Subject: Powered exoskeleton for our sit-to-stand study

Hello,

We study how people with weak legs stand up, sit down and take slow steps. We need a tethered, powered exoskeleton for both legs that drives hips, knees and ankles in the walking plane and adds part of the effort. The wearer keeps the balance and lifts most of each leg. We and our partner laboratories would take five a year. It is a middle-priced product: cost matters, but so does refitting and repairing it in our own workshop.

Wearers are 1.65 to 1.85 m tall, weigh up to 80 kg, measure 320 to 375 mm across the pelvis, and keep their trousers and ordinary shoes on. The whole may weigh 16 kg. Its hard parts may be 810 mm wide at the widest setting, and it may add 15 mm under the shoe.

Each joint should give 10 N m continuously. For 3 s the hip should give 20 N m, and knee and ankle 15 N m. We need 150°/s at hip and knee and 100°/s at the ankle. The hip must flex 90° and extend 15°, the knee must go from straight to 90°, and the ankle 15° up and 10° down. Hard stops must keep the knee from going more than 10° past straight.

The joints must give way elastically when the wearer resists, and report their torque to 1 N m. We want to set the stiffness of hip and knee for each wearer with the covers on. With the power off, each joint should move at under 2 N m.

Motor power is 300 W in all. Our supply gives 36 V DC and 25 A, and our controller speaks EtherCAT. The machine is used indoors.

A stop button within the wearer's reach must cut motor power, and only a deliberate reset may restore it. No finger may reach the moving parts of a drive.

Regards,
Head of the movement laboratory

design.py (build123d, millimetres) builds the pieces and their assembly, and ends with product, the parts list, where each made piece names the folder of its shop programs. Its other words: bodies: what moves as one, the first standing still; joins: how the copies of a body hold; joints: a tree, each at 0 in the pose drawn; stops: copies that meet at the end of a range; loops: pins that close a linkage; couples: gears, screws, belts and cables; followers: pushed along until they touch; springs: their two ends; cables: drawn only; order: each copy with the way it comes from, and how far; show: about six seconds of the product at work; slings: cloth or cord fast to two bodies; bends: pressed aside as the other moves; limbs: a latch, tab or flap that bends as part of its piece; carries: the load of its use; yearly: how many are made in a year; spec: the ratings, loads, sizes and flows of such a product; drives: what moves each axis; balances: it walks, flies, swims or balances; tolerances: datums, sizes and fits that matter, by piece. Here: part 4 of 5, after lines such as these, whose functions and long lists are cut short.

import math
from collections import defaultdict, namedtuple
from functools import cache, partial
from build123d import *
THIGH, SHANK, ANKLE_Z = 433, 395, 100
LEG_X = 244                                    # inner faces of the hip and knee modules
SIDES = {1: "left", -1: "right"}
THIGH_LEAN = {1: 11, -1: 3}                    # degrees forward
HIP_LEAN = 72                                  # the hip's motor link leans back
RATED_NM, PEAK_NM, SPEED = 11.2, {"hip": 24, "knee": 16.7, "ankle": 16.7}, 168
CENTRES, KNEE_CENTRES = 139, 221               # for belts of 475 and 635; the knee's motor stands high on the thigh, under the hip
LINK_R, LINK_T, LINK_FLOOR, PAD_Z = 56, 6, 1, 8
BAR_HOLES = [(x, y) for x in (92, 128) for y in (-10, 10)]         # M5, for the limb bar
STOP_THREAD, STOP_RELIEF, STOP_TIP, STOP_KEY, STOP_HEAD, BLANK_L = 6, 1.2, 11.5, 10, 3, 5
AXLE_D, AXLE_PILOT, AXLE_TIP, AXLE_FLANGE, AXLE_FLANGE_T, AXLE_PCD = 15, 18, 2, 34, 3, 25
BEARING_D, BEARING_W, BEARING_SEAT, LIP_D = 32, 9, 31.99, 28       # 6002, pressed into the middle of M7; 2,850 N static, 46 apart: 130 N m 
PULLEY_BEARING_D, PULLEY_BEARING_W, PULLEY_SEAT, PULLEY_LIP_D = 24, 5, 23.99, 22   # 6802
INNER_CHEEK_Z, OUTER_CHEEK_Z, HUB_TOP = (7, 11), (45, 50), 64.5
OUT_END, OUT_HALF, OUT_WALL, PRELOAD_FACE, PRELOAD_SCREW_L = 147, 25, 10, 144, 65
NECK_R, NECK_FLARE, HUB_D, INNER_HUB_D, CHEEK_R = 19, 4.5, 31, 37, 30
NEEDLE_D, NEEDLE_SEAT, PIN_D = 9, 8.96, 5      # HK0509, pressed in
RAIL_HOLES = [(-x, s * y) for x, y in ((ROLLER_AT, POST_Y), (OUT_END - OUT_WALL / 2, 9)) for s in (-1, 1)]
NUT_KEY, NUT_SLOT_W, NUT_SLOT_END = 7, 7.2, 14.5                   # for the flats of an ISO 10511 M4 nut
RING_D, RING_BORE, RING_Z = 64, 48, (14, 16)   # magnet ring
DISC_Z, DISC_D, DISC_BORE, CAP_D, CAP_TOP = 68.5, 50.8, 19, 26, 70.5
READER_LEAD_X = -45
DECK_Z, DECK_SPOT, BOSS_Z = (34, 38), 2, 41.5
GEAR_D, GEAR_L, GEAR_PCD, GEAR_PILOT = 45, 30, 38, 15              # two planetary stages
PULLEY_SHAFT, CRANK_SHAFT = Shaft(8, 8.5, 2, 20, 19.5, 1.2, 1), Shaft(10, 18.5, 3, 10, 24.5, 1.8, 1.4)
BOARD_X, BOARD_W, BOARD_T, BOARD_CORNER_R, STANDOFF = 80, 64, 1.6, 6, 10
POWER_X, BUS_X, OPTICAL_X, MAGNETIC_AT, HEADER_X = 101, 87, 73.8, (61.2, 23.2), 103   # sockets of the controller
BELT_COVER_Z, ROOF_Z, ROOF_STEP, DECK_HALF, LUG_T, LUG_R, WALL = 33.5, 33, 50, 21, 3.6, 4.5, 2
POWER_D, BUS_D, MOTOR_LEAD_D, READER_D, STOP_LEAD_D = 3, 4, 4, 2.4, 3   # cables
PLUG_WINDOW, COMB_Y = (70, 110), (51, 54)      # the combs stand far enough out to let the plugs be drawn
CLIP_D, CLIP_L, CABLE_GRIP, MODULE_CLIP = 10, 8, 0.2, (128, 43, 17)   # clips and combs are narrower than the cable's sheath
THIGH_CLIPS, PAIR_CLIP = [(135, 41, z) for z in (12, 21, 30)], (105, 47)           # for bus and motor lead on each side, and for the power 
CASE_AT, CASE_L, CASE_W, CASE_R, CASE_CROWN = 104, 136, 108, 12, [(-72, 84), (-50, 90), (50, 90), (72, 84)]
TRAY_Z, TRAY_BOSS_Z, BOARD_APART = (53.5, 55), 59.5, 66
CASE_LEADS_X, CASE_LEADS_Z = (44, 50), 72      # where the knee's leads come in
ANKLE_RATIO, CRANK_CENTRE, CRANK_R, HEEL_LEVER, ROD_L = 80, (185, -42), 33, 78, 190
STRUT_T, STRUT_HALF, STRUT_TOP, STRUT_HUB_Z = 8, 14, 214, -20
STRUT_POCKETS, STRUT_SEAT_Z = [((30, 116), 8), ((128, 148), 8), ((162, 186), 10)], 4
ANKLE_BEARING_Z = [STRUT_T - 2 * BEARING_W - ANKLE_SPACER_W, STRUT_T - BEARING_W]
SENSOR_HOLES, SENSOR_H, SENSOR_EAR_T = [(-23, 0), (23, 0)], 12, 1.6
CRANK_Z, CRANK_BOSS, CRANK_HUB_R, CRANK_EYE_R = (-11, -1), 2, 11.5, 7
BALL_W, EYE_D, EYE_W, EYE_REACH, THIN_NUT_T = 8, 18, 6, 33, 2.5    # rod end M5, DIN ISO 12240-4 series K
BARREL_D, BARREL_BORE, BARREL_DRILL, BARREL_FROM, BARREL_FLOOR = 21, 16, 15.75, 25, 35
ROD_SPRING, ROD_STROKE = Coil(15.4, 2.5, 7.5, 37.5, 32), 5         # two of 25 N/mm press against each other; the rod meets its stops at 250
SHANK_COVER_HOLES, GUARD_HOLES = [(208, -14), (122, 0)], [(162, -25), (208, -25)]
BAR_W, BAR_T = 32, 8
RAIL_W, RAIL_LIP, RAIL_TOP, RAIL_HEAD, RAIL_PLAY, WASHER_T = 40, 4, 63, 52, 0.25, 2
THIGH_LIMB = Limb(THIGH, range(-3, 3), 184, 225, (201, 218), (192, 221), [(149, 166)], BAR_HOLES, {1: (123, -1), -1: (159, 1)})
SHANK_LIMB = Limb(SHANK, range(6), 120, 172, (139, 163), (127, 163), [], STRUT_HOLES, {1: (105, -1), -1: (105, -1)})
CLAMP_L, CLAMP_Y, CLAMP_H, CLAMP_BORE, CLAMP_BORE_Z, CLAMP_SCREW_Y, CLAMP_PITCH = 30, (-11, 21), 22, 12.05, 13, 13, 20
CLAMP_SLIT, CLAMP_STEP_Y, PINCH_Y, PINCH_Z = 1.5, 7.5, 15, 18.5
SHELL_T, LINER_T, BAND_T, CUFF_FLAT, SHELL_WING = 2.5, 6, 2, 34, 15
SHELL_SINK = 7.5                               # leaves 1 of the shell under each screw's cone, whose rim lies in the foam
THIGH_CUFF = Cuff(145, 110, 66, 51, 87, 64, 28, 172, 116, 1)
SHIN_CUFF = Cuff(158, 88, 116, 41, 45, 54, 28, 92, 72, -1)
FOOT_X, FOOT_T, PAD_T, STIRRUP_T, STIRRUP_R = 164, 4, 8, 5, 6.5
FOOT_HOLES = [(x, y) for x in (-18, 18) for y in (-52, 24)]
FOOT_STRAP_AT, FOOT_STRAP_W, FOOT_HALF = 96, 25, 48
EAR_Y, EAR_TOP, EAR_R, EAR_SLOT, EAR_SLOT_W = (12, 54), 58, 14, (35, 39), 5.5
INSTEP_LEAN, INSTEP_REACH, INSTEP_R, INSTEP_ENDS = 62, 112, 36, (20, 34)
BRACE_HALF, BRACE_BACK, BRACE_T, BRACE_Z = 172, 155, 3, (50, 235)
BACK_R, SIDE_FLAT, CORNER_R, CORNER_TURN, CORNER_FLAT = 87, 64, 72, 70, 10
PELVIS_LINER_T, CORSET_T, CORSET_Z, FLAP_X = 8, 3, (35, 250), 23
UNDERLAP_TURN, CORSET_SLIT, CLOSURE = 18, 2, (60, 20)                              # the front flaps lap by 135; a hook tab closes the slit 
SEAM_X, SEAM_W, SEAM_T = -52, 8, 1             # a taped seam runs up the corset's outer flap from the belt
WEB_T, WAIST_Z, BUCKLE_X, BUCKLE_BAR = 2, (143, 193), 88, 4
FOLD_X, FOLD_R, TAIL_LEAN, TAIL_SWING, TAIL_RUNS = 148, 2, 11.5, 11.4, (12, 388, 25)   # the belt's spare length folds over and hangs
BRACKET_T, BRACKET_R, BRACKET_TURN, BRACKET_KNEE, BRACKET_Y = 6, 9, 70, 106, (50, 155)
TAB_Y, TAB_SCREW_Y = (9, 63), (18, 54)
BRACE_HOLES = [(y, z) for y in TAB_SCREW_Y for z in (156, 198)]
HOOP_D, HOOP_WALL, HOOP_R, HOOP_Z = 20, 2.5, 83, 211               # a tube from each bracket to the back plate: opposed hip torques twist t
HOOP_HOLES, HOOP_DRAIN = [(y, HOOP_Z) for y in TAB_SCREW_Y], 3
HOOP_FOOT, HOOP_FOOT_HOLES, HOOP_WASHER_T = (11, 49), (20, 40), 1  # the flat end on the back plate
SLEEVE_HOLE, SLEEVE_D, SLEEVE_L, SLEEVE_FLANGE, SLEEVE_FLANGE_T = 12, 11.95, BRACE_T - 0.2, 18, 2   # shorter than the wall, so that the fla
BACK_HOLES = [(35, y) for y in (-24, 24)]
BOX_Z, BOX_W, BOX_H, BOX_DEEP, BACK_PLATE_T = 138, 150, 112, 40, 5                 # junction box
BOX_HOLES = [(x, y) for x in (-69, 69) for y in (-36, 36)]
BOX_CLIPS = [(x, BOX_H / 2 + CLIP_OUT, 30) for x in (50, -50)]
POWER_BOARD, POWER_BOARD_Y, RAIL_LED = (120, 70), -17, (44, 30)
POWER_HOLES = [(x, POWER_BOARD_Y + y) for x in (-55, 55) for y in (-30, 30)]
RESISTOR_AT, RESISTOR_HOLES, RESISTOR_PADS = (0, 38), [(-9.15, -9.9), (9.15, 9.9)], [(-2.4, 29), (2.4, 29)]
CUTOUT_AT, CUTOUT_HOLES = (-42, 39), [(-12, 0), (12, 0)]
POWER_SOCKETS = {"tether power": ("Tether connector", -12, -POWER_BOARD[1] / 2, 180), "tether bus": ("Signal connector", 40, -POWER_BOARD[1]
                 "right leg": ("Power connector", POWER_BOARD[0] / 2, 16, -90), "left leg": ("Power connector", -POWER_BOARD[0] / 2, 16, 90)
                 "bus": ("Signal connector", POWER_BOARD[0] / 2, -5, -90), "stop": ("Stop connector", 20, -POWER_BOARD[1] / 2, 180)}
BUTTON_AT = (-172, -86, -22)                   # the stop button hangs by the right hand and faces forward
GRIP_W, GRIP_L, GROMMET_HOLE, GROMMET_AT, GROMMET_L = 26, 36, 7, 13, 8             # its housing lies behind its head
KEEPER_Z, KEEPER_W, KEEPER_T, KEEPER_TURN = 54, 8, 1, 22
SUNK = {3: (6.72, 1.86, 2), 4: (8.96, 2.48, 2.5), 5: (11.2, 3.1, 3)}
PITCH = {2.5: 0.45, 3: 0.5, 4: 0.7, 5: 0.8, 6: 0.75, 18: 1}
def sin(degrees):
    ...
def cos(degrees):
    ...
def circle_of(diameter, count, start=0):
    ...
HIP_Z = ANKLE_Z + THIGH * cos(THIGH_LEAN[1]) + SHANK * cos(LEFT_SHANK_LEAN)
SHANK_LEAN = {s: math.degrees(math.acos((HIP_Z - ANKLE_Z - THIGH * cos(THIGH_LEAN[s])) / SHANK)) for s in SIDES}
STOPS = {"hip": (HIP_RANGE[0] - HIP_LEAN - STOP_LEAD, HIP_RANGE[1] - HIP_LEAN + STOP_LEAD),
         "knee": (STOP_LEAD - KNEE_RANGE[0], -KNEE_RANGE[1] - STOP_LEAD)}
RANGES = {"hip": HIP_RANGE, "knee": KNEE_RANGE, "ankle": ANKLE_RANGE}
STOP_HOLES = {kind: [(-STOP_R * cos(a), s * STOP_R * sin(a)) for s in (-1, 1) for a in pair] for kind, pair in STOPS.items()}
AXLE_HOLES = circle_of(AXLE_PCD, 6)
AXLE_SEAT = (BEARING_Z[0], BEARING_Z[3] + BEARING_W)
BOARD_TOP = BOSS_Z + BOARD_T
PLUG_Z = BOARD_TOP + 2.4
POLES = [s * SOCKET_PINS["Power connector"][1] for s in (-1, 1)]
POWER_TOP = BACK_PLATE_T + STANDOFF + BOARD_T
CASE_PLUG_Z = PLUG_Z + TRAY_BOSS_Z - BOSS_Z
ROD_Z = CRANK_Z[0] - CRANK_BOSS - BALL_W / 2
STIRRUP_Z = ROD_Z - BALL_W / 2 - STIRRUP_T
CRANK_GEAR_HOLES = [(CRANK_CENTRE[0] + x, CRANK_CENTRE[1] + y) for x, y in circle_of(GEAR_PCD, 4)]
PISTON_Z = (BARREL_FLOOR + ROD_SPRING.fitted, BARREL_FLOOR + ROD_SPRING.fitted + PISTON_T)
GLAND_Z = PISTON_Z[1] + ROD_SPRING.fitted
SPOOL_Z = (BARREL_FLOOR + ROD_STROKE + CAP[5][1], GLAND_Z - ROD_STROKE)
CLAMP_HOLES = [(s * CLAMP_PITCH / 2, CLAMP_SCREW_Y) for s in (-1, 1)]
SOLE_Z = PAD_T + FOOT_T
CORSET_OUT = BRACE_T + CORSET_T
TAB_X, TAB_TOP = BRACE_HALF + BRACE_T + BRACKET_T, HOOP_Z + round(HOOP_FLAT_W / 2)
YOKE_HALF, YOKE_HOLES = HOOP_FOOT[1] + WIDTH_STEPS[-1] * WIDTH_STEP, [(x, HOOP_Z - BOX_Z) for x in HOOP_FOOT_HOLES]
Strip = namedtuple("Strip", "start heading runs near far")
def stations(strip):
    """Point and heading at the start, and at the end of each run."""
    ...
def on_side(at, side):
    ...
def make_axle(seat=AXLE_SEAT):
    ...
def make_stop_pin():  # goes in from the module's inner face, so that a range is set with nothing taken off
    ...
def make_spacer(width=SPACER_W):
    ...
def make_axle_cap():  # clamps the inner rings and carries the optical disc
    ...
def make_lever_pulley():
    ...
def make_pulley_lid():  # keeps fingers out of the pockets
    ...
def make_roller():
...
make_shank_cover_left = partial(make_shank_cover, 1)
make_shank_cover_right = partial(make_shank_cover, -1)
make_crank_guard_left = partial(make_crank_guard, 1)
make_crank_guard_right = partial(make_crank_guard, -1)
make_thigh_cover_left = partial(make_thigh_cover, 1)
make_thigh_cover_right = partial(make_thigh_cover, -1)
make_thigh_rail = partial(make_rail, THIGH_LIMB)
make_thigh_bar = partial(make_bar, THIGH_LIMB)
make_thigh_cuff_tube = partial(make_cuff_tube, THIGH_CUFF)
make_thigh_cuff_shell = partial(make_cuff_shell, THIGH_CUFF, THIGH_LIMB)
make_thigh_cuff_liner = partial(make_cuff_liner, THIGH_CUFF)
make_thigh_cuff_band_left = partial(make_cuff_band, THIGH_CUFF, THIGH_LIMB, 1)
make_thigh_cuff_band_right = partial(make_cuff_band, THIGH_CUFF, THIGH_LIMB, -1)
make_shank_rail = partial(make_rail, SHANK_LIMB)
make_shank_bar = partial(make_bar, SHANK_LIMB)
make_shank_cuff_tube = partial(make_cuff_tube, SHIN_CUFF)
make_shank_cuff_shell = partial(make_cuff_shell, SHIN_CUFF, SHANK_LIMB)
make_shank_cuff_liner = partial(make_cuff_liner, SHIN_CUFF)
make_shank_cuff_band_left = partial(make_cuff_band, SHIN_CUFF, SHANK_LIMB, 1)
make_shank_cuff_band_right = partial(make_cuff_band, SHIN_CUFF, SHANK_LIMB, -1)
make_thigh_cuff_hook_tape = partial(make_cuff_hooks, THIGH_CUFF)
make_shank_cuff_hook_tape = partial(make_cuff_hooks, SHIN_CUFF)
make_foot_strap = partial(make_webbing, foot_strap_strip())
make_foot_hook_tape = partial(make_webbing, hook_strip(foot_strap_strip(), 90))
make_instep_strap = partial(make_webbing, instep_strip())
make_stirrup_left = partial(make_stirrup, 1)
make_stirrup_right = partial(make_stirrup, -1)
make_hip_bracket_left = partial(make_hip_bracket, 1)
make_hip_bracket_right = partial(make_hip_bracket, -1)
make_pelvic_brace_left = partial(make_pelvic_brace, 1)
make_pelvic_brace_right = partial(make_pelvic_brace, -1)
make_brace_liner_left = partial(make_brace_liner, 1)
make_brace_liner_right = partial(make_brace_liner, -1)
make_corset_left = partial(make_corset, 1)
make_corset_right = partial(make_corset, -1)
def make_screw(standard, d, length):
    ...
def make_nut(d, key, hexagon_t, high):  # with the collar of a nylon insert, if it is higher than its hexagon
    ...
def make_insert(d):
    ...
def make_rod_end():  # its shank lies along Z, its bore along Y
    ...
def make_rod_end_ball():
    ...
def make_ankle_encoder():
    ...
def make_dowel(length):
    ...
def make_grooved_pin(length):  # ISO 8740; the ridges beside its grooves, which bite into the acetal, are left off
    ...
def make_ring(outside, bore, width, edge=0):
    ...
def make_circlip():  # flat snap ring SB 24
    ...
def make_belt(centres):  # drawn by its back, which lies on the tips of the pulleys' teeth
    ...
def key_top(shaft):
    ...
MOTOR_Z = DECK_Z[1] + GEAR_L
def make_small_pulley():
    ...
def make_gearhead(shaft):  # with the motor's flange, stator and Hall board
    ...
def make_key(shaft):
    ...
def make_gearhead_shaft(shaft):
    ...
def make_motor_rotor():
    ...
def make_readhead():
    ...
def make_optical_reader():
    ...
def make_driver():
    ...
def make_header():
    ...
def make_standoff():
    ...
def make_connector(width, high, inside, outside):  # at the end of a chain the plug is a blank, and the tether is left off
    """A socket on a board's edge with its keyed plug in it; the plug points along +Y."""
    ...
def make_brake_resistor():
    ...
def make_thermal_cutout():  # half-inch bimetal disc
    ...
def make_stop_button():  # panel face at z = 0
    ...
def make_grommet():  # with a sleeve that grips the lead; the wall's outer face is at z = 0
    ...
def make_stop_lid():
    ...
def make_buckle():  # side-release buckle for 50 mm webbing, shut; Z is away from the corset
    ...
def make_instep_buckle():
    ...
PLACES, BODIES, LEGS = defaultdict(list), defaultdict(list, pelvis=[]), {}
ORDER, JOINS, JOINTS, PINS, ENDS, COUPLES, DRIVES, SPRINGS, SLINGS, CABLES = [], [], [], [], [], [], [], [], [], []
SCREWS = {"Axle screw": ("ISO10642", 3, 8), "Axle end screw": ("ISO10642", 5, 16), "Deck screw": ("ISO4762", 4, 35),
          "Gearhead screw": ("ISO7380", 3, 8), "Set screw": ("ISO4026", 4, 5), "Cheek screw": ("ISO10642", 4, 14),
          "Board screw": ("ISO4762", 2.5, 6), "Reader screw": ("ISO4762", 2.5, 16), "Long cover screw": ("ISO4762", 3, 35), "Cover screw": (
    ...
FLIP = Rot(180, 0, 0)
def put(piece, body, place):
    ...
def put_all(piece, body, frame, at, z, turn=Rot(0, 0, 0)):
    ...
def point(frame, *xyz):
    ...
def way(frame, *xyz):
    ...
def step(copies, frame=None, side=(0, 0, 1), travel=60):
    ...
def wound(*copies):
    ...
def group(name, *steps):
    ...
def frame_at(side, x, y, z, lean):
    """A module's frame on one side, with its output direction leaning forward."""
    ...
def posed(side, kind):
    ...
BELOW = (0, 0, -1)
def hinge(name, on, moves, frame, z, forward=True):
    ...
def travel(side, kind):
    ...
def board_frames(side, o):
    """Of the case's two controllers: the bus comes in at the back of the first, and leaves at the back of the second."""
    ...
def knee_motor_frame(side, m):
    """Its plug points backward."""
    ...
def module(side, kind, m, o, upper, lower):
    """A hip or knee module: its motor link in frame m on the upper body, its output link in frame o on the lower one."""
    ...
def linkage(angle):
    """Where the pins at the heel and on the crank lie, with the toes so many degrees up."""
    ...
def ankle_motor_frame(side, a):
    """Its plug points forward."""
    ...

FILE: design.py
def ankle_drive(side, a, o, shank, foot, shoe):
    """The strut with its gearmotor and crank in frame a, and the steps that join it to the foot, whose axle lies in frame o."""
    name, hand = f"{SIDES[side]} ankle", lambda at: [(x, side * y) for x, y in at]
    crank_body, rotor, barrel_body, slide = (f"{name} {part}" for part in ("crank", "rotor", "rod", "plunger"))
    heel, pin, centre = (Vector(p.X, side * p.Y) for p in (*linkage(posed(side, "ankle")), Vector(*CRANK_CENTRE)))
    motor, arm = ankle_motor_frame(side, a), a * Plane(centre, x_dir=centre - pin, z_dir=(0, 0, 1)).location
    output, axle = arm * Pos(0, 0, STRUT_T - DECK_Z[1]), o * Pos(0, 0, STIRRUP_Z)
    rod = a * Plane(heel + Vector(0, 0, ROD_Z), x_dir=Vector(0, 0, 1).cross(pin - heel), z_dir=pin - heel).location
    top = rod * Pos(0, 0, ROD_L) * FLIP

    strut, crank_arm = put(f"Ankle strut {SIDES[side]}", shank, a), put("Crank", crank_body, arm)
    bearings = [[put("Bearing inner ring", foot, o * Pos(0, 0, z)), put("Bearing outer ring", shank, a * Pos(0, 0, z))] for z in ANKLE_BEARING_Z]
    case, shaft, bell = put("Ankle gearmotor case", shank, motor), put("Ankle gearmotor shaft", crank_body, output), put("Ankle gearmotor rotor", rotor, motor)
    built = group(f"{name} strut", step(strut), step(bearings[0], a), step(put("Ankle spacer", foot, o * Pos(0, 0, ANKLE_BEARING_Z[0] + BEARING_W)), a), step(bearings[1], a),
                  step([case, shaft, bell], a), step(put_all("Ankle motor screw", shank, a, hand(CRANK_GEAR_HOLES), STRUT_SEAT_Z, FLIP), a, BELOW),
                  step(put("Crank key", crank_body, output), arm, (1, 0, 0), 10), step(crank_arm, a, BELOW),
                  step(put("Set screw", crank_body, arm * Pos(key_top(CRANK_SHAFT) + SCREWS["Set screw"][2], 0, sum(CRANK_Z) / 2) * Rot(0, 90, 0)), arm, (1, 0, 0)))

    barrel, gland, piston, plunger = put("Rod barrel", barrel_body, rod), put("Rod gland", barrel_body, rod), put("Rod piston", slide, rod), put("Rod plunger", slide, rod)
    bolt = put("Piston screw", slide, rod * Pos(0, 0, SPOOL_Z[0]) * FLIP)
    springs = [put("Rod spring", barrel_body, rod * Pos(0, 0, z)) for z in (BARREL_FLOOR, PISTON_Z[1])]
    ends = [step(group(f"{body} end", step([put("Rod end", body, end), put("Rod end ball", pinned, end)]), step(put("Rod nut", body, end * Pos(0, 0, BARREL_FROM - THIN_NUT_T)), end)), end, BELOW)
            for body, pinned, end in ((barrel_body, foot, rod), (slide, crank_body, top))]
    sprung = group(barrel_body, step(barrel), step(springs[0], rod, travel=70), step(group(slide, step(plunger), step(piston, rod, BELOW), step(bolt, rod, BELOW)), rod, travel=70),
                   step(springs[1], rod, travel=110), step(gland, rod, travel=90), *ends)

    cap_frame = o * Pos(0, 0, STRUT_T - AXLE_SEAT[1])
    cap, ring = put("Axle cap", foot, cap_frame), put("Ankle magnet ring", foot, cap_frame * Pos(0, 0, DISC_Z))
    stops, lever = put_all("Stop pin", foot, axle, hand([(z - ANKLE_Z, -y) for y, z in ANKLE_STOPS]), 0), hand([(0, -HEEL_LEVER)])
    stirrup = group(foot, shoe[0], step(put("Ankle axle", foot, axle), o, BELOW), step(put_all("Axle screw", foot, axle, AXLE_HOLES, -AXLE_FLANGE_T, FLIP), o, BELOW), step(stops, o, BELOW), *shoe[1:])
    steps = [step(stirrup, o, BELOW), step(cap, o), step(put("Axle end screw", foot, cap_frame * Pos(0, 0, CAP_TOP)), o), step(ring, o),
             step(put("Ankle encoder", shank, a * Pos(0, 0, STRUT_T)), a), step(put_all("Board screw", shank, a, SENSOR_HOLES, STRUT_T + SENSOR_EAR_T), a),
             step(sprung, a, (0, -side, 0)), step(put("Crank screw", crank_body, arm * Pos(-CRANK_R, 0, ROD_Z - BALL_W / 2) * FLIP), a, BELOW, 30),
             step(put_all("Heel screw", foot, axle, lever, 0, FLIP), o, BELOW, 30), step(put_all("Heel nut", foot, o, lever, ROD_Z + BALL_W / 2), o),
             step(put(f"Crank guard {SIDES[side]}", shank, a * FLIP), a, BELOW, 40), step(put_all("Cover screw", shank, a, hand(GUARD_HOLES), -LUG_T, FLIP), a, BELOW, 40),
             step(put(f"Shank cover {SIDES[side]}", shank, a), a, travel=100), step(put_all("Cover screw", shank, a, hand(SHANK_COVER_HOLES), STRUT_T + LUG_T), a, travel=100)]

    JOINS.extend([*[[outer, strut, "press"] for _, outer in bearings], [ring, cap, "glue"]])
    span = travel(side, "ankle")
    JOINTS.extend([{**hinge(name, shank, foot, a, 0), "range": span, "after": {slide: 0}}, hinge(crank_body, shank, crank_body, arm, 0), hinge(rotor, shank, rotor, arm, 0),
                   hinge(barrel_body, foot, barrel_body, rod, 0),
                   {"name": slide, "type": "slide", "on": barrel_body, "moves": slide, "at": point(rod, 0, 0, GLAND_Z), "axis": way(rod, 0, 0, 1), "range": [-ROD_STROKE, ROD_STROKE],
                    "after": {name: round(-posed(side, "ankle"), 2)}}])
    PINS.append({"between": [slide, crank_body], "at": point(top, 0, 0, 0), "axis": [1, 0, 0]})
    ENDS.extend([{"joint": name, "at": at, "between": [strut, stop]} for at, stop in zip(span, stops)])
    ENDS.extend([{"joint": slide, "at": -ROD_STROKE, "between": [bolt, barrel]}, {"joint": slide, "at": ROD_STROKE, "between": [piston, gland]}])
    COUPLES.append({"follows": rotor, "drive": crank_body, "ratio": ANKLE_RATIO, "between": [bell, shaft], "unit": True})
    DRIVES.append({"joint": name, "by": [case, bell], "rated": RATED_NM, "peak": PEAK_NM["ankle"], "speed": SPEED, "brake": False})
    SPRINGS.extend({"copy": spring, "from": [barrel_body, point(rod, 0, 0, seat)], "to": [slide, point(rod, 0, 0, z)]} for spring, seat, z in zip(springs, (BARREL_FLOOR, GLAND_Z), PISTON_Z))
    return built, steps


def clamp_at(body, frame, screw):
    return put("Tube clamp", body, frame), put(screw, body, frame * Pos(0, PINCH_Y, PINCH_Z))


def limb_steps(side, word, limb, cuff, o, m, next_module):
    """A thigh or shank, from the output link in frame o to the motor link or strut in frame m."""
    body, (tube_at, below) = f"{SIDES[side]} {word.lower()}", limb.tubes[side]
    seat = o * Plane((-tube_at, 0, 0), x_dir=(0, -below, 0), z_dir=(0, 0, -1)).location
    support, support_pinch = clamp_at(body, seat, "Pinch bolt")
    rail = group(f"{body} rail", step(put(f"{word} rail", body, o)), step(support, o, BELOW), step(put_all("Support screw", body, o, support_holes(limb, [side]), INNER_CHEEK_Z[0]), o))
    tube_frame = o * Plane((-tube_at, 0, -CLAMP_BORE_Z), x_dir=(0, side, 0), z_dir=(-side, 0, 0)).location
    tube = put(f"{word} cuff tube", body, tube_frame)

    c = o * Plane((-cuff.mid, side * (cuff.ahead - CLAMP_BORE_Z - SHELL_T), cuff.x - LEG_X), x_dir=(0, 0, 1), z_dir=(side, 0, 0)).location
    front = c * Plane((0, -SHELL_T, side * (cuff.mid - tube_at)), x_dir=(-side * cuff.screws, 0, 0), z_dir=(0, -1, 0)).location
    clamp, pinch = clamp_at(body, front, "Pinch screw")
    shell, liner, band = put(f"{word} cuff shell", body, c), put(f"{word} cuff liner", body, c), put(f"{word} cuff band {SIDES[side]}", body, c)
    sewn = [put(f"{word} cuff {piece}", body, c) for piece in ["hook tape"] + ["tab"] * (side > 0 and cuff is SHIN_CUFF)]
    wrap = group(f"{body} cuff", step(shell), step(clamp, front), step(put_all("Shell screw", body, front, CLAMP_HOLES, -SHELL_T - (SUNK[4][0] - SHELL_SINK) / 2, FLIP), front, BELOW),
                 step(liner, front, BELOW, 120), *wound(band, *sewn))
    JOINS.extend([[support, tube, "clamp"], [clamp, tube, "clamp"]])
    JOINS.extend([*[[piece, band, "sew"] for piece in sewn], [liner, shell, "glue"], [band, shell, "glue"]])
    return [step(rail, o, BELOW), step(put_all("Rail screw", body, o, RAIL_HOLES, 0, FLIP), o, BELOW),
            step(put(f"{word} bar", body, o), o, BELOW), step(put_all("Slot washer", body, o, lock_holes(limb), -BAR_T, FLIP), o, BELOW),
            step(put_all("Bar screw", body, o, lock_holes(limb), -BAR_T - WASHER_T, FLIP), o, BELOW),
            step(next_module, m, travel=120), step(put_all("Bar screw", body, m, limb.screws, -BAR_T, FLIP), m, BELOW),
            step(tube, tube_frame, (1, 0, 0)), step(support_pinch, seat, travel=25), step(wrap, tube_frame, (0, 1, 0), 130), step(pinch, front)]


def foot_steps(side, y):
    body, f, hand = f"{SIDES[side]} foot", Pos(side * FOOT_X, y, 0), Rot(0, 0, 90 + 90 * side)
    stirrup, plate = put(f"Stirrup {SIDES[side]}", body, f), put("Foot plate", body, f)
    strap, strap_hooks = (put(piece, body, f * Pos(0, -FOOT_STRAP_AT, 0) * hand) for piece in ("Foot strap", "Foot hook tape"))
    instep, buckle = (put(piece, body, f * Pos(0, *EAR_SLOT) * Rot(INSTEP_LEAN, 0, 0) * hand) for piece in ("Instep strap", "Instep buckle"))
    heel, toe = put("Heel pad", body, f), put("Toe pad", body, f)
    JOINS.extend([[heel, plate, "glue"], [toe, plate, "glue"], [strap, plate, "glue"], [strap_hooks, strap, "sew"], [instep, plate, "tie"], [instep, buckle, "tie"]])
    return [step(stirrup), step(plate, f, (-side, 0, 1), 130), step(put_all("Sole screw", body, f, FOOT_HOLES, SOLE_Z), f),
            step([heel, toe], f, BELOW), *wound(strap, strap_hooks), step(buckle, f), {"put": [instep], "in_place": "threaded"}]


def leg(side):
    thigh, shank, foot = (f"{SIDES[side]} {part}" for part in ("thigh", "shank", "foot"))
    a, b = THIGH_LEAN[side], SHANK_LEAN[side]
    knee = (LEG_X, -THIGH * sin(a), HIP_Z - THIGH * cos(a))
    ankle = (LEG_X, knee[1] + SHANK * sin(b), ANKLE_Z)
    m = [frame_at(side, LEG_X, 0, HIP_Z, HIP_LEAN), frame_at(side, *knee, a), frame_at(side, *ankle, -b)]
    o = [frame_at(side, LEG_X, 0, HIP_Z, a), frame_at(side, *knee, -b), frame_at(side, *ankle, 0)]
    bodies = ["pelvis", thigh, shank, foot]
    LEGS[side] = m, o, bodies
    modules = [module(side, kind, m[k], o[k], *bodies[k:k + 2]) for k, kind in enumerate(STOPS)]
    strut, foot_on = ankle_drive(side, m[2], o[2], shank, foot, foot_steps(side, ankle[1]))
    return group(f"{SIDES[side]} leg", step(modules[0]), *limb_steps(side, "Thigh", THIGH_LIMB, THIGH_CUFF, o[0], m[1], modules[1]),
                 *limb_steps(side, "Shank", SHANK_LIMB, SHIN_CUFF, o[1], m[2], strut), *foot_on,
                 step(put(f"Hip bracket {SIDES[side]}", "pelvis", PELVIS), m[0], BELOW), step(put_all("Hip screw", "pelvis", m[0], BAR_HOLES, -BRACKET_T, FLIP), m[0], BELOW, 30))


PELVIS = Pos(0, 0, HIP_Z)
BOX = PELVIS * Plane((0, BRACE_BACK + BRACE_T, BOX_Z), x_dir=(-1, 0, 0), z_dir=(0, 1, 0)).location
BUTTON_FACE = PELVIS * Pos(*BUTTON_AT) * Rot(90, 0, 0)
GROMMET_FACE = BUTTON_FACE * Pos(0, GRIP_W / 2, -GROMMET_AT) * Rot(-90, 0, 0)


def keeper_frames():
    """On the corset's back, right side and right front corner, with Y outward and Z along the lead."""
    back, corner, side, *_ = waist_runs(0, CORSET_T + 0.2)
    marks = [stations(Strip((0, BRACE_BACK), 180, runs, 0, 0))[-1] for runs in ([back - 15], [back, corner, side / 2], [back, corner, side, (CORNER_R, KEEPER_TURN)])]
    return [PELVIS * Plane((x, y, KEEPER_Z), x_dir=(0, 0, 1), z_dir=(cos(a), sin(a), 0)).location * Pos(0, CORSET_OUT, 0) for x, y, a in marks]


def pelvis_steps(legs):
    p = lambda piece, place=PELVIS: put(piece, "pelvis", place)
    brace, liner, corset = ({s: p(f"{piece} {SIDES[s]}") for s in SIDES} for piece in ("Pelvic brace", "Brace liner", "Corset"))
    closure = {s: p("Corset tab", PELVIS * Plane((s * (BRACE_HALF + CORSET_OUT), sum(TAB_Y) / 2, CORSET_Z[1] - CLOSURE[1] / 2), x_dir=(0, 1, 0), z_dir=(s, 0, 0)).location) for s in SIDES}
    board = p("Power board", BOX * Pos(0, POWER_BOARD_Y, POWER_TOP - BOARD_T))
    sockets = [p(piece, BOX * Pos(x, y + POWER_BOARD_Y, POWER_TOP) * Rot(0, 0, turn)) for piece, x, y, turn in POWER_SOCKETS.values()]
    board_group = group("power board", step(board), step(sockets, BOX))
    housing, button, nut, lid = (put(piece, "stop pendant", BUTTON_FACE * Pos(0, 0, z)) for piece, z in (("Stop housing", 0), ("Emergency stop button", 0), ("Button nut", -7), ("Stop lid", 0)))
    grommet = put("Grommet", "stop pendant", GROMMET_FACE)
    pendant = group("stop pendant", step(housing), step(button, BUTTON_FACE), step(nut, BUTTON_FACE, BELOW), step(grommet, GROMMET_FACE), step(lid, BUTTON_FACE, BELOW))
    keepers = [(p("Lead keeper", frame), frame) for frame in keeper_frames()]
    JOINS.extend([[grommet, housing, "snap"], [lid, housing, "glue"], *[[keeper, corset[-1], "sew"] for keeper, _ in keepers]])
    JOINTS.append({"name": "stop pendant", "type": "ball", "on": "pelvis", "moves": "stop pendant", "at": point(GROMMET_FACE, 0, 0, GROMMET_L), "axis": [0, 0, 1], "slack": True})  # its lead bends
    walls = {s: PELVIS * Pos(s * BRACE_HALF, 0, 0) * Plane.YZ.location for s in SIDES}
    inward = {1: FLIP, -1: Rot(0, 0, 0)}
    back_holes, yoke_holes = ([(s * x, y) for s in SIDES for x, y in at] for at in (BACK_HOLES, YOKE_HOLES))
    steps = [step(p("Back plate", BOX)), step(list(brace.values()), BOX, BELOW), step(put_all("Brace sleeve", "pelvis", BOX, back_holes, -BRACE_T, FLIP), BOX, BELOW),
             step(put_all("Brace screw", "pelvis", BOX, back_holes, -BRACE_T - SLEEVE_FLANGE_T, FLIP), BOX, BELOW),
             step(p("Thermal cut-out", BOX * Pos(*CUTOUT_AT, BACK_PLATE_T)), BOX),
             step(p("Brake resistor", BOX * Pos(*RESISTOR_AT, BACK_PLATE_T)), BOX), step(put_all("Board screw", "pelvis", BOX, resistor_holes() + cutout_holes(), BACK_PLATE_T + 2), BOX),
             step(put_all("Standoff", "pelvis", BOX, POWER_HOLES, BACK_PLATE_T), BOX), step(board_group, BOX), step(put_all("Board screw", "pelvis", BOX, POWER_HOLES, POWER_TOP), BOX),
             step(p("Junction cover", BOX), BOX), step(put_all("Cover screw", "pelvis", BOX, BOX_HOLES, BACK_PLATE_T + LUG_T), BOX)]
    for s in SIDES:
        steps += [step(legs[s], PELVIS, (s, 0, 0), 250), step(put_all("Brace sleeve", "pelvis", walls[s], BRACE_HOLES, 0, inward[s]), PELVIS, (-s, 0, 0)),
                  step(put_all("Brace screw", "pelvis", walls[s], BRACE_HOLES, -s * SLEEVE_FLANGE_T, inward[s]), PELVIS, (-s, 0, 0))]
    steps.append(step([p("Pelvic hoop"), p("Pelvic hoop", PELVIS * Pos(0, 0, 2 * HOOP_Z) * Rot(0, 180, 0))], PELVIS))
    foot = BACK_PLATE_T + 2 * HOOP_WALL
    steps += [step(put_all(piece, "pelvis", BOX, yoke_holes, out), BOX) for piece, out in (("Hoop washer", foot), ("Hoop screw", foot + HOOP_WASHER_T))]
    flat = TAB_X + 2 * HOOP_WALL - BRACE_HALF
    steps += [step(put_all(piece, "pelvis", walls[s], HOOP_HOLES, s * out, inward[-s]), PELVIS, (s, 0, 0)) for s in SIDES for piece, out in (("Slot washer", flat), ("Hip screw", flat + WASHER_T))]

    waist = sum(WAIST_Z) / 2
    straps, buckle = [p(f"Waist strap {SIDES[s]}") for s in SIDES], p("Buckle", PELVIS * front_plane(BUCKLE_X, waist).location)
    x, y, heading = stations(waist_strap_strip(-1))[2]
    out = CORSET_OUT + WEB_T
    tab = p("Pull tab", PELVIS * Plane((x + out * sin(heading), y - out * cos(heading), waist), x_dir=(cos(heading), sin(heading), 0), z_dir=(sin(heading), -cos(heading), 0)).location * Pos(-4, 4, 0) * Rot(0, 0, -32))
    seam = p("Seam tape", PELVIS * Pos(0, -CORSET_T - 0.2, 0) * front_plane(SEAM_X, 0).location)
    JOINS.extend([soft[s], brace[s], "glue"] for s in SIDES for soft in (liner, corset))  # on self-adhesive hook-and-loop tape, with which the corset's flaps also close
    JOINS.extend([[seam, corset[-1], "sew"], [tab, straps[1], "sew"], *[[closure[s], corset[s], "sew"] for s in SIDES], *[[socket, board, "solder"] for socket in sockets]])
    JOINS.extend([strap, other, how] for s, strap in zip(SIDES, straps) for other, how in ((corset[s], "sew"), (buckle, "tie")))  # the webbing is looped round the buckle's bars
    return steps + [step(list(liner.values()), PELVIS, travel=220), *wound(*corset.values()), *[step(closure[s], PELVIS, (s, 0, 0), 20) for s in SIDES],
                    step([seam, buckle], PELVIS, (0, -1, 0)), {"put": straps, "in_place": "threaded"},
                    step(tab, PELVIS, (0, -1, 0)), *[step(keeper, frame, (0, 1, 0), 20) for keeper, frame in keepers], step(pendant, PELVIS, (0, -1, 0))]


FINAL_STEPS = pelvis_steps({side: leg(side) for side in SIDES})


# ================================================================ Wiring
RED_WIRE, BLACK_WIRE = "#a8241c plastic", "black rubber"
READHEAD_PLUG = ((48, 0, 12.8), (1, 0, 0))
# At the hip: up beside the deck, out under the controller, round its edge and down into a plug that lies free once the housing is off
READHEAD_LEAD = [READHEAD_PLUG, ((74, 12, 24), (0, 0.5, 1)), ((72, 24, 32.5), (-0.2, 1, 0.1)), ((66, 34.3, BOARD_TOP + 1), (0, 0, 1)),
                 ((66, 34.3, BOARD_TOP + 7), (0, 0, 1)), ((63.6, 28.8, BOARD_TOP + 13), (-0.4, -1, 0)), ((*MAGNETIC_AT, BOARD_TOP + 7), (0, 0, -1))]
UNDER_TROUGH = [((62, -105, 30), None), ((92, -54, 17), (1, 0.5, 0))]  # the returning bus passes the hip's plugs
# Where each side's slack loops hang: so far down the limb below the joint, forward and outward. They last for each joint's whole range, with the limbs at their longest.
LOOPS = {1: {"thigh power": [(122, -128, 46), (150, -40, 72), (150, 40, 84), (210, 57, 112), (285, 22, 74)],
             "ankle motor": [(175, -92, 62), (270, -104, 48), (335, -100, 36), (280, -116, 16), (170, -96, 26)],
             "ankle encoder": [(200, -110, 68), (285, -138, 54), (345, -128, 46), (385, -78, 22)]},
         -1: {"thigh power": [(142, -142, 46), (146, -35, 72), (142, 45, 92), (195, 55, 104), (250, 35, 72)],
              "ankle motor": [(175, -92, 62), (225, -106, 50), (225, -112, 22), (168, -92, 26)],
              "ankle encoder": [(200, -96, 60), (282, -62, 42), (312, -40, 84), (375, -42, 90), (402, -44, 40)]}}
KNEE_LOOP = (50, 120)                          # the leads that cross a knee bow out so far above and behind it
RETURN_LOOP = [(245, -66, 14), (275, -150, 18), (190, -210, 24)]   # the returning bus hangs behind the right thigh


def spot(body, frame, at, heading=None):
    return [body, point(frame, *at), heading and way(frame, *heading)]


def backward(spots):
    return [[body, at, heading and [-v for v in heading]] for body, at, heading in spots[::-1]]


def wire(d, finish, spots):
    """A cable through spots; where a spot has no heading, it takes that from its neighbours."""
    for before, here, after in zip(spots, spots[1:], spots[2:]):
        here[2] = here[2] or [round(v, 4) for v in ((Vector(after[1]) - Vector(here[1])).normalized() + (Vector(here[1]) - Vector(before[1])).normalized()).normalized()]
    CABLES.append({"d": d, "finish": finish, "through": spots})


def on_board(side, k, at, heading=None):
    m, o, bodies = LEGS[side]
    return spot(bodies[2], board_frames(side, o[1])[k - 1], at, heading) if k else spot(bodies[0], m[0], at, heading)


def from_socket(side, k, x, edge):
    """Out of a plug of a leg's controller k, through the comb or the wall of the case."""
    return [on_board(side, k, (x, edge * y, PLUG_Z), (0, edge, 0)) for y in (BOARD_W / 2 + (8 if x > BUS_X else 2), COMB_Y[1] + 1)]


def from_box(socket, beside=0):
    piece, x, y, turn = POWER_SOCKETS[socket]
    frame = BOX * Pos(x, y + POWER_BOARD_Y, POWER_TOP + 2.4) * Rot(0, 0, turn)
    return [spot("pelvis", frame, (beside, out, 0), (0, 1, 0)) for out in (8 if piece == "Power connector" else 2, 22)]


def down_limb(side, k, places, beside=0, above=None):
    """Spots along the limb below joint k; the one numbered above moves with the link above the joint."""
    _, o, bodies = LEGS[side]
    return [spot(bodies[k + (n != above)], o[k], (-down, side * (ahead + beside), out + beside)) for n, (down, ahead, out) in enumerate(places)]


def by_pelvis(*places):
    return [spot("pelvis", PELVIS, at) for at in places]

def through_clip(side, at):
    m, _, bodies = LEGS[side]
    return [spot(bodies[1], m[1] * Pos(end * CLIP_L / 2, 0, 0), at, (-1, 0, 0)) for end in (1, -1)]


def behind_knee(side, clip, lane):
    """Through a clip at the back of the thigh cover, and in a loop behind the knee."""
    m, _, bodies = LEGS[side]
    return [*through_clip(side, on_side(THIGH_CLIPS[clip], -side)), spot(bodies[1], m[1], (KNEE_LOOP[0] + lane, -side * (KNEE_LOOP[1] + lane), 72 - lane))]


def wire_hip(side):
    m, o, (pelvis, thigh, *_) = LEGS[side]
    fixed, moving, lead = partial(spot, pelvis, m[0]), partial(spot, thigh, o[0]), HUB_TOP + 4.5
    wire(3, BLACK_WIRE, [fixed((CENTRES - 34, 0, MOTOR_Z + 7.5), (-1, 0, 0)), fixed((78, 0, BOARD_TOP + STANDOFF + 4.3), (-1, 0, 0))])  # motor lead
    wire(2, BLACK_WIRE, [fixed(*place) for place in READHEAD_LEAD])
    wire(READER_D, BLACK_WIRE, [moving((READER_LEAD_X, y, lead), (0, 1, 0)) for y in (7, 33)] + [moving((-26, 46, 82)), moving((-8, 12, 86)), fixed((26, 14, 86)), fixed((46, 48, 68)), fixed((56, 70, 48))]
         + backward(from_socket(side, 0, OPTICAL_X, 1)))  # reader lead, over the axle


def into_case(side, k, plug):
    """From a slot in the case's back wall to a plug of controller k."""
    back, (near, far), z = (1, -1)[k - 1], (BOARD_X + BOARD_APART / 2 - x for x in CASE_LEADS_X), CASE_LEADS_Z - CASE_PLUG_Z + PLUG_Z
    slot = lambda x, z: [((x, back * (CASE_W / 2 + y), z), (0, -back, 0)) for y in (2, -3)]
    round_nose = [((x, y, PLUG_Z + 2), None) for x, y in ((52, -24), (50, 20), (59, 39), (68, 44))] * (back < 0)
    places = {"motor": [*slot(far, z), ((53, back * 22, z + 7), None), ((58, back * 4, z + 5), None), ((72, 0, z + 4), (1, 0, 0))],
              "magnetic": [*slot(near, z), ((64, back * 33, z + 5), None), *[((80, -6, z + 10), None), ((67, 16, z + 8), None)] * (back < 0), ((*MAGNETIC_AT, BOARD_TOP + 7), (0, 0, -1))],
              "optical": [*slot(near, PLUG_Z), *round_nose, ((OPTICAL_X, BOARD_W / 2 + 2, PLUG_Z), (0, -1, 0))]}
    return [on_board(side, k, *place) for place in places[plug]]


def wire_case(side):
    """The upper controller works the knee and the lower one the ankle; three short links join them."""
    (m, o, (_, thigh, shank, _)), loops, (knee, ankle) = LEGS[side], LOOPS[side], (1, 2)[::side]
    at = lambda down, ahead, out, heading=None: spot(shank, o[1], (-down, side * ahead, out), heading and (-heading[0], side * heading[1], heading[2]))
    plug = lambda y: (-34, y, MOTOR_Z + 7.5)
    wire(MOTOR_LEAD_D, BLACK_WIRE, [spot(thigh, knee_motor_frame(side, m[1]), plug(0), (-1, 0, 0)), spot(thigh, m[1], (190, -side * 56, 48))] + behind_knee(side, 2, 0)
         + into_case(side, knee, "motor"))  # knee motor
    wire(2, BLACK_WIRE, [spot(thigh, m[1], *READHEAD_PLUG), spot(thigh, m[1], (64, 0, 12.8), (1, 0, 0)), spot(thigh, m[1], (87, -side * 46, 11), (0, -side, 0)), spot(thigh, m[1], (36, -side * 114, 50))]
         + into_case(side, knee, "magnetic"))  # knee readhead
    wire(READER_D, BLACK_WIRE, [at(READER_LEAD_X, -side * 7, HUB_TOP + 4.5, (0, -side, 0)), at(0, -side * 36, 66, (1, 0, 0)), at(38, -side * 32, 64, (1, 0, 0)), at(58, -side * 44, 64)]
         + into_case(side, knee, "optical")[-1:])  # knee reader
    for d, finish, lane, socket in ((MOTOR_LEAD_D, RED_WIRE, 3, "motor"), (READER_D, BLACK_WIRE, -3, "optical")):  # ankle motor, and its encoder
        wire(d, finish, [spot(shank, ankle_motor_frame(side, m[2]), plug(-lane * side), (-1, 0, 0)), at(195, 13, 42 + lane, (-1, 0.2, 0)), at(174, 12, 42 + lane, (-1, -0.2, 0)),
                         at(159, -12, 42 + lane, (0, -1, 0))]
             + down_limb(side, 1, loops["ankle motor"], lane)[::-1] + into_case(side, ankle, socket))
    wire(2, BLACK_WIRE, [spot(shank, m[2], (0, -side * NECK_R, STRUT_T + 5), (0, -side, 0))] + down_limb(side, 1, loops["ankle encoder"])[::-1] + into_case(side, ankle, "magnetic"))  # ankle encoder
    for d, finish, x, up in ((BUS_D, BLACK_WIRE, BUS_X, 14), (POWER_D, RED_WIRE, POWER_X + POLES[0], 4), (POWER_D, BLACK_WIRE, POWER_X + POLES[1], -1)):
        wire(d, finish, from_socket(side, 1, x, -1)[:1] + [at(CASE_AT, CASE_W / 2 - 4, CASE_PLUG_Z + up)] + backward(from_socket(side, 2, x, 1)[:1]))


def wire_leg(side):
    m, _, bodies = LEGS[side]
    for finish, pole in zip((RED_WIRE, BLACK_WIRE), POLES):
        plug = lambda k, edge: from_socket(side, k, POWER_X + pole * edge, edge)
        wire(POWER_D, finish, from_box(f"{SIDES[side]} leg", pole) + by_pelvis((side * 225, 150 + pole, 138 + side * pole), (side * 285, 85 + pole, 132 - pole)) + backward(plug(0, side)))
        over_cover = [*through_clip(side, (PAIR_CLIP[0], side * pole, PAIR_CLIP[1])), spot(bodies[1], m[1], (60 - pole, -side * (66 - pole), 60))]
        wire(POWER_D, finish, plug(0, -side) + down_limb(side, 0, LOOPS[side]["thigh power"], pole, above=0) + over_cover + down_limb(side, 1, [(50, -114, 62)], pole) + backward(plug(1, 1)))
    down = [(78, -205, 30), (185, -226, 30), (214, -72, 26)] if side > 0 else [(-108, -20, 66), (-70, -25, 145), (15, -45, 135), (140, -75, 102), (230, -56, 36)]
    start = [spot("pelvis", LEGS[side][1][0], (-x, side * y, z)) for x, y, z in down[:-1]]
    wire(BUS_D, BLACK_WIRE, from_socket(side, 0, BUS_X, -1) + start + down_limb(side, 0, down[-1:]) + behind_knee(side, 1, 6) + backward(from_socket(side, 1, BUS_X, 1)))
    wire_hip(side)
    wire_case(side)


def wire_return():
    """The bus comes back from the right shin through clips on thigh and hip, and crosses the junction box to the left hip."""
    m = LEGS[-1][0]
    thigh = backward(behind_knee(-1, 0, 12)) + down_limb(-1, 0, RETURN_LOOP)
    hip = [spot("pelvis", m[0], on_side(at, -1), heading and on_side(heading, -1)) for at, heading in UNDER_TROUGH] + [spot("pelvis", m[0], MODULE_CLIP, (1, 0, 0))]
    back = by_pelvis((-250, 190, 45), (-190, 190, 165)) + [spot("pelvis", BOX, at, (-1, 0, 0)) for at in BOX_CLIPS]
    wire(BUS_D, BLACK_WIRE, from_socket(-1, 2, BUS_X, -1) + thigh + hip + back + by_pelvis((205, 160, 170), (296, 58, 135)) + backward(from_socket(1, 0, BUS_X, 1)))


for leg_side in SIDES:
    wire_leg(leg_side)
wire(BUS_D, BLACK_WIRE, from_box("bus") + by_pelvis((-330, 150, 128), (-445, 125, 20), (-370, 125, -100), (-292, 112, -70)) + backward(from_socket(-1, 0, BUS_X, 1)))
wire_return()
KEPT = [spot("pelvis", frame, (0, STOP_LEAD_D / 2, 0), (0, 0, 1)) for frame in keeper_frames()]
wire(STOP_LEAD_D, BLACK_WIRE, from_box("stop") + KEPT[:1] + by_pelvis((-100, 165, KEEPER_Z + 30), (-118, 160, KEEPER_Z + 105), (-155, 137, KEEPER_Z + 105), (-175, 108, KEEPER_Z + 28)) + KEPT[1:]
     + [spot("stop pendant", GROMMET_FACE, (0, 0, z), (0, 0, -1)) for z in (GROMMET_L, 7.3 - GRIP_W / 2)])  # stop lead
in_box = partial(spot, "pelvis", BOX)
to_pad = [in_box((x, y + POWER_BOARD_Y, POWER_TOP), (0, 0, -1)) for x, y in RESISTOR_PADS]
lugs = [in_box((end * 21, RESISTOR_AT[1], BACK_PLATE_T + 9), (0, 0, 1)) for end in (-1, 1)]
tabs = [in_box((CUTOUT_AT[0], CUTOUT_AT[1] + end * 11, BACK_PLATE_T + 11), (0, 0, -end)) for end in (-1, 1)]
wire(2, RED_WIRE, [tabs[0], in_box((-22, 20, 32)), to_pad[0]])  # board, cut-out, brake resistor and back
wire(2, RED_WIRE, [lugs[0], in_box((-31, 44, 28)), tabs[1]])
wire(2, BLACK_WIRE, [lugs[1], in_box((12, 25, 32)), to_pad[1]])


def copies(piece, shape):
    return [place * shape for place in PLACES[piece]]


def screws(piece):
    return copies(piece, make_screw(*SCREWS[piece]))


if __name__ == "__main__":
    assembly = Compound(children=[
        *copies("Hip motor link", make_hip_motor_link()),  # Hip motor link
        *copies("Knee motor link", make_knee_motor_link()),  # Knee motor link
        *copies("Hip motor deck", make_hip_motor_deck()),  # Hip motor deck
        *copies("Knee motor deck", make_knee_motor_deck()),  # Knee motor deck
        *copies("Axle", make_axle()),  # Axle
        *copies("Ankle axle", make_ankle_axle()),  # Ankle axle
        *copies("Stop pin", make_stop_pin()),  # Stop pin
        *copies("Spacer", make_spacer()),  # Spacer
        *copies("Long spacer", make_long_spacer()),  # Long spacer
        *copies("Ankle spacer", make_ankle_spacer()),  # Ankle spacer
        *copies("Axle cap", make_axle_cap()),  # Axle cap
        *copies("Hip output link", make_hip_output_link()),  # Hip output link
        *copies("Knee output link left", make_knee_output_link_left()),  # Knee output link left
        *copies("Knee output link right", make_knee_output_link_right()),  # Knee output link right
        *copies("Hip outer cheek", make_hip_outer_cheek()),  # Hip outer cheek
        *copies("Knee outer cheek", make_knee_outer_cheek()),  # Knee outer cheek
        *copies("Lever pulley", make_lever_pulley()),  # Lever pulley
        *copies("Pulley lid", make_pulley_lid()),  # Pulley lid
        *copies("Roller", make_roller()),  # Roller
        *copies("Roller pin", make_roller_pin()),  # Roller pin
        *copies("Hip spring", make_hip_spring()),  # Hip spring
        *copies("Knee spring", make_knee_spring()),  # Knee spring
        *copies("Rod spring", make_rod_spring()),  # Rod spring
        *copies("Hip spring seat", make_hip_spring_seat()),  # Hip spring seat
        *copies("Knee spring seat", make_knee_spring_seat()),  # Knee spring seat
        *copies("Hip preload sleeve", make_hip_preload_sleeve()),  # Hip preload sleeve
        *copies("Knee preload sleeve", make_knee_preload_sleeve()),  # Knee preload sleeve
        *copies("Slider", make_slider()),  # Slider
        *copies("Flat cable", make_flat_cable()),  # Flat cable
        *copies("Belt cover", make_belt_cover()),  # Belt cover
        *copies("Hip housing left", make_hip_housing_left()),  # Hip housing left
        *copies("Hip housing right", make_hip_housing_right()),  # Hip housing right
        *copies("Knee housing", make_knee_housing()),  # Knee housing
        *copies("Board tray", make_board_tray()),  # Board tray
        *copies("Board case", make_board_case()),  # Board case
        *copies("Disc cover", make_disc_cover()),  # Disc cover
        *copies("Spring cover", make_spring_cover()),  # Spring cover
        *copies("Controller board", make_controller_board()),  # Controller board
        *copies("Tube clamp", make_tube_clamp()),  # Tube clamp
        *copies("Thigh rail", make_thigh_rail()),  # Thigh rail
        *copies("Thigh bar", make_thigh_bar()),  # Thigh bar
        *copies("Thigh cover left", make_thigh_cover_left()),  # Thigh cover left
        *copies("Thigh cover right", make_thigh_cover_right()),  # Thigh cover right
        *copies("Thigh cuff tube", make_thigh_cuff_tube()),  # Thigh cuff tube
        *copies("Thigh cuff shell", make_thigh_cuff_shell()),  # Thigh cuff shell
        *copies("Thigh cuff liner", make_thigh_cuff_liner()),  # Thigh cuff liner
        *copies("Thigh cuff band left", make_thigh_cuff_band_left()),  # Thigh cuff band left
        *copies("Thigh cuff band right", make_thigh_cuff_band_right()),  # Thigh cuff band right
        *copies("Thigh cuff hook tape", make_thigh_cuff_hook_tape()),  # Thigh cuff hook tape
        *copies("Shank rail", make_shank_rail()),  # Shank rail
        *copies("Shank bar", make_shank_bar()),  # Shank bar
        *copies("Shank cover left", make_shank_cover_left()),  # Shank cover left
        *copies("Shank cover right", make_shank_cover_right()),  # Shank cover right
        *copies("Crank guard left", make_crank_guard_left()),  # Crank guard left
        *copies("Crank guard right", make_crank_guard_right()),  # Crank guard right
        *copies("Ankle strut left", make_ankle_strut_left()),  # Ankle strut left
        *copies("Ankle strut right", make_ankle_strut_right()),  # Ankle strut right
        *copies("Crank", make_crank()),  # Crank
        *copies("Rod barrel", make_rod_barrel()),  # Rod barrel
        *copies("Rod gland", make_rod_gland()),  # Rod gland
        *copies("Rod piston", make_rod_piston()),  # Rod piston
        *copies("Rod plunger", make_rod_plunger()),  # Rod plunger
        *copies("Shank cuff tube", make_shank_cuff_tube()),  # Shank cuff tube
        *copies("Shank cuff shell", make_shank_cuff_shell()),  # Shank cuff shell
        *copies("Shank cuff liner", make_shank_cuff_liner()),  # Shank cuff liner
        *copies("Shank cuff band left", make_shank_cuff_band_left()),  # Shank cuff band left
        *copies("Shank cuff band right", make_shank_cuff_band_right()),  # Shank cuff band right
        *copies("Shank cuff hook tape", make_shank_cuff_hook_tape()),  # Shank cuff hook tape
        *copies("Shank cuff tab", make_shank_cuff_tab()),  # Shank cuff tab
        *copies("Stirrup left", make_stirrup_left()),  # Stirrup left
        *copies("Stirrup right", make_stirrup_right()),  # Stirrup right
        *copies("Hip bracket left", make_hip_bracket_left()),  # Hip bracket left
        *copies("Hip bracket right", make_hip_bracket_right()),  # Hip bracket right
        *copies("Waist strap left", make_waist_strap_left()),  # Waist strap left
        *copies("Waist strap right", make_waist_strap_right()),  # Waist strap right
        *copies("Foot plate", make_foot_plate()),  # Foot plate
        *copies("Heel pad", make_heel_pad()),  # Heel pad
        *copies("Toe pad", make_toe_pad()),  # Toe pad
        *copies("Foot strap", make_foot_strap()),  # Foot strap
        *copies("Foot hook tape", make_foot_hook_tape()),  # Foot hook tape
        *copies("Instep strap", make_instep_strap()),  # Instep strap
        *copies("Pelvic brace left", make_pelvic_brace_left()),  # Pelvic brace left
        *copies("Pelvic brace right", make_pelvic_brace_right()),  # Pelvic brace right
        *copies("Pelvic hoop", make_pelvic_hoop()),  # Pelvic hoop
        *copies("Brace sleeve", make_brace_sleeve()),  # Brace sleeve
        *copies("Brace liner left", make_brace_liner_left()),  # Brace liner left
        *copies("Brace liner right", make_brace_liner_right()),  # Brace liner right
        *copies("Corset left", make_corset_left()),  # Corset left
        *copies("Corset right", make_corset_right()),  # Corset right
        *copies("Corset tab", make_corset_tab()),  # Corset tab
        *copies("Seam tape", make_seam_tape()),  # Seam tape
        *copies("Pull tab", make_pull_tab()),  # Pull tab
        *copies("Back plate", make_back_plate()),  # Back plate
        *copies("Junction cover", make_junction_cover()),  # Junction cover
        *copies("Power board", make_power_board()),  # Power board
        *copies("Stop housing", make_stop_housing()),  # Stop housing
        *copies("Stop lid", make_stop_lid()),  # Stop lid
        *copies("Lead keeper", make_lead_keeper()),  # Lead keeper
        *copies("Gearmotor case", make_gearhead(PULLEY_SHAFT)),  # Gearmotor case
        *copies("Gearmotor shaft", make_gearhead_shaft(PULLEY_SHAFT)),  # Gearmotor shaft
        *copies("Gearmotor rotor", make_motor_rotor()),  # Gearmotor rotor
        *copies("Small pulley", make_small_pulley()),  # Small pulley
        *copies("Shaft key", make_key(PULLEY_SHAFT)),  # Shaft key
        *copies("Hip toothed belt", make_belt(CENTRES)),  # Hip toothed belt
        *copies("Knee toothed belt", make_belt(KNEE_CENTRES)),  # Knee toothed belt
        *copies("Ankle gearmotor case", make_gearhead(CRANK_SHAFT)),  # Ankle gearmotor case
        *copies("Ankle gearmotor shaft", make_gearhead_shaft(CRANK_SHAFT)),  # Ankle gearmotor shaft
        *copies("Ankle gearmotor rotor", make_motor_rotor()),  # Ankle gearmotor rotor
        *copies("Crank key", make_key(CRANK_SHAFT)),  # Crank key
        *copies("Rod end", make_rod_end()),  # Rod end
        *copies("Rod end ball", make_rod_end_ball()),  # Rod end ball
        *copies("Rod nut", make_nut(5, 8, THIN_NUT_T, THIN_NUT_T)),  # Rod nut
        *copies("Heel nut", make_nut(5, 8, 4.7, 6.2)),  # Heel nut
        *copies("Ankle encoder", make_ankle_encoder()),  # Ankle encoder
        *copies("Ankle magnet ring", make_ring(CAP_D, DISC_BORE, CAP_TOP - DISC_Z)),  # Ankle magnet ring
        *copies("Board insert", make_insert(2.5)),  # Board insert
        *copies("Cover insert", make_insert(3)),  # Cover insert
        *copies("Bearing inner ring", make_ring(20.4, AXLE_D, BEARING_W)),  # Bearing inner ring
        *copies("Bearing outer ring", make_ring(BEARING_D, 20.9, BEARING_W, 0.3)),  # Bearing outer ring
        *copies("Pulley bearing inner ring", make_ring(17.9, AXLE_D, PULLEY_BEARING_W)),  # Pulley bearing inner ring
        *copies("Pulley bearing outer ring", make_ring(PULLEY_BEARING_D, 18.4, PULLEY_BEARING_W, 0.3)),  # Pulley bearing outer ring
        *copies("Needle bearing", make_ring(NEEDLE_D, PIN_D + 0.02, 9, 0.3)),  # Needle bearing
        *copies("Circlip", make_circlip()),  # Circlip
        *copies("Lever pin", make_dowel(10)),  # Lever pin
        *copies("Slider pin", make_grooved_pin(28)),  # Slider pin
        *copies("Encoder magnet ring", make_ring(RING_D, RING_BORE, RING_Z[1] - RING_Z[0])),  # Encoder magnet ring
        *copies("Magnetic encoder readhead", make_readhead()),  # Magnetic encoder readhead
        *copies("Encoder disc", make_ring(DISC_D, DISC_BORE, 0.4)),  # Encoder disc
        *copies("Optical encoder reader", make_optical_reader()),  # Optical encoder reader
        *copies("Motor driver", make_driver()),  # Motor driver
        *copies("Driver header", make_header()),  # Driver header
        *copies("Power connector", make_connector(10, 5.2, 13, 8)),  # Power connector
        *copies("Tether connector", make_connector(15.5, 8.3, 16, 9)),  # Tether connector
        *copies("Signal connector", make_connector(12, 4.3, 4.1, 2)),  # Signal connector
        *copies("Stop connector", make_connector(8.2, 4.3, 4.1, 2)),  # Stop connector
        *copies("Readhead connector", make_connector(10.7, 4.1, 4, 3)),  # Readhead connector
        *copies("Reader connector", make_connector(11.9, 4.8, 7.6, 2)),  # Reader connector
        *copies("Standoff", make_standoff()),  # Standoff
        *copies("Brake resistor", make_brake_resistor()),  # Brake resistor
        *copies("Thermal cut-out", make_thermal_cutout()),  # Thermal cut-out
        *copies("Emergency stop button", make_stop_button()),  # Emergency stop button
        *copies("Button nut", make_ring(21, 16, 4)),  # Button nut
        *copies("Grommet", make_grommet()),  # Grommet
        *copies("Slot washer", make_ring(15, 5.3, WASHER_T)),  # Slot washer
        *copies("Hoop washer", make_ring(10, 5.3, HOOP_WASHER_T)),  # Hoop washer
        *copies("Buckle", make_buckle()),  # Buckle
        *copies("Instep buckle", make_instep_buckle()),  # Instep buckle
        *copies("Nut", make_nut(4, NUT_KEY, 3.2, 5)),  # Nut
        *screws("Axle screw"),  # Axle screw
        *screws("Axle end screw"),  # Axle end screw
        *screws("Deck screw"),  # Deck screw
        *screws("Gearhead screw"),  # Gearhead screw
        *screws("Set screw"),  # Set screw
        *screws("Cheek screw"),  # Cheek screw
        *copies("Preload screw", make_screw("ISO4762", 4, PRELOAD_SCREW_L)),  # Preload screw
        *copies("Blanking screw", make_screw("ISO4026", STOP_THREAD, BLANK_L)),  # Blanking screw
        *screws("Board screw"),  # Board screw
        *screws("Reader screw"),  # Reader screw
        *screws("Long cover screw"),  # Long cover screw
        *screws("Cover screw"),  # Cover screw
        *screws("Rail screw"),  # Rail screw
        *screws("Bar screw"),  # Bar screw
        *screws("Ankle motor screw"),  # Ankle motor screw
        *screws("Crank screw"),  # Crank screw
        *screws("Heel screw"),  # Heel screw
        *screws("Piston screw"),  # Piston screw
        *screws("Support screw"),  # Support screw
        *screws("Shell screw"),  # Shell screw
        *screws("Pinch screw"),  # Pinch screw
        *screws("Sole screw"),  # Sole screw
        *screws("Pinch bolt"),  # Pinch bolt
        *screws("Hip screw"),  # Hip screw
        *screws("Brace screw"),  # Brace screw
        *screws("Hoop screw"),  # Hoop screw
    ])


def made(folder, material, finish, **more):
    return {"folder": folder, "material": material, "finish": finish, **more}


def bought(name, material, finish, grams, *threads, **more):
    return {"bought": name, "material": material, "finish": finish, "grams": grams, **({"threads": list(threads)} if threads else {}), **more}


def thread(d, start, end, male=False, pitch=None):
    return {"male": male, "d": d, "pitch": pitch or PITCH[d], "from": start, "to": end}


def stirrup_threads(side):
    return [thread(STOP_THREAD, [side * STIRRUP_X, y, z], [side * (STIRRUP_X + STIRRUP_T), y, z]) for y, z in ANKLE_STOPS]


def stride(left, right, seconds):
    angles = {f"{SIDES[s]} {kind}": round(angle - posed(s, kind), 1) for s, pose in ((1, left), (-1, right)) for kind, angle in zip(RANGES, pose)}
    return {"move": {**angles, **{f"{name} ankle plunger": 0 for name in SIDES.values()}}, "seconds": seconds}


AL_7075, AL_6061, AL_SHEET = "aluminium 7075-T6", "aluminium 6061-T6", "aluminium 5052-H32"
BLACK, BRIGHT, NYLON, CLOTH, WEBBING = "#1b1b1d anodised", "aluminium", "#19191b plastic", "#141416 fabric", "#3a3a3d fabric"
TAIL_ROOT = tail_plane().from_local_coords((tail_strip().start[0] + TAIL_RUNS[0], 0, 0))
# The gearheads carry 3 N m rated and 6.3 at the hip's peak; the ankle's 4.7 and 7.1
GEARMOTOR = "flat brushless motor 45 mm 24 V 50 W with Hall sensors and two-stage planetary gearbox 47:1, steel gears, 6 N m continuous, 9 N m peak, output bearings for 600 N radially at 14 mm from the face"
ANKLE_GEARMOTOR = "flat brushless motor 45 mm 24 V 50 W with Hall sensors, incremental encoder and two-stage planetary gearbox 80:1, steel gears, 6 N m continuous, 9 N m peak"
ROD_END = "rod end DIN ISO 12240-4 K, M5 male, maintenance-free"
GEAR_THREADS = [thread(3, [x, y, DECK_Z[1]], [x, y, DECK_Z[1] + 6]) for x, y in circle_of(GEAR_PCD, 4)]

product = {
    "name": "Powered lower-limb exoskeleton with six spring-coupled joint drives",
    "yearly": 5,
    "pieces": {
        "Hip motor link": made("hip_motor_link", AL_7075, BLACK, threads=[thread(STOP_THREAD, [x, y, 0], [x, y, LINK_T]) for x, y in STOP_HOLES["hip"]]),
        "Knee motor link": made("knee_motor_link", AL_7075, BLACK, threads=[thread(STOP_THREAD, [x, y, 0], [x, y, LINK_T]) for x, y in STOP_HOLES["knee"]]),
        "Hip motor deck": made("hip_motor_deck", AL_6061, BRIGHT),
        "Knee motor deck": made("knee_motor_deck", AL_6061, BRIGHT),
        "Axle": made("axle", "alloy steel 42CrMo4", "blackened steel"),
        "Ankle axle": made("ankle_axle", "alloy steel 42CrMo4", "blackened steel"),
        "Stop pin": made("stop_pin", "alloy steel 42CrMo4", "blackened steel", threads=[thread(STOP_THREAD, [0, 0, STOP_RELIEF], [0, 0, LINK_T], True)]),
        "Spacer": made("spacer", AL_7075, BRIGHT),
        "Long spacer": made("long_spacer", AL_7075, BRIGHT),
        "Ankle spacer": made("ankle_spacer", AL_7075, BRIGHT),
        "Axle cap": made("axle_cap", AL_7075, BRIGHT),
        "Hip output link": made("hip_output_link", AL_7075, BRIGHT),
        "Knee output link left": made("knee_output_link_left", AL_7075, BRIGHT),
        "Knee output link right": made("knee_output_link_right", AL_7075, BRIGHT),
        "Hip outer cheek": made("hip_outer_cheek", AL_7075, BRIGHT),
        "Knee outer cheek": made("knee_outer_cheek", AL_7075, BRIGHT),
        "Lever pulley": made("lever_pulley", AL_7075, BLACK),
        "Pulley lid": made("pulley_lid", "PET", NYLON),
        "Roller": made("roller", "bearing steel 100Cr6", "steel"),
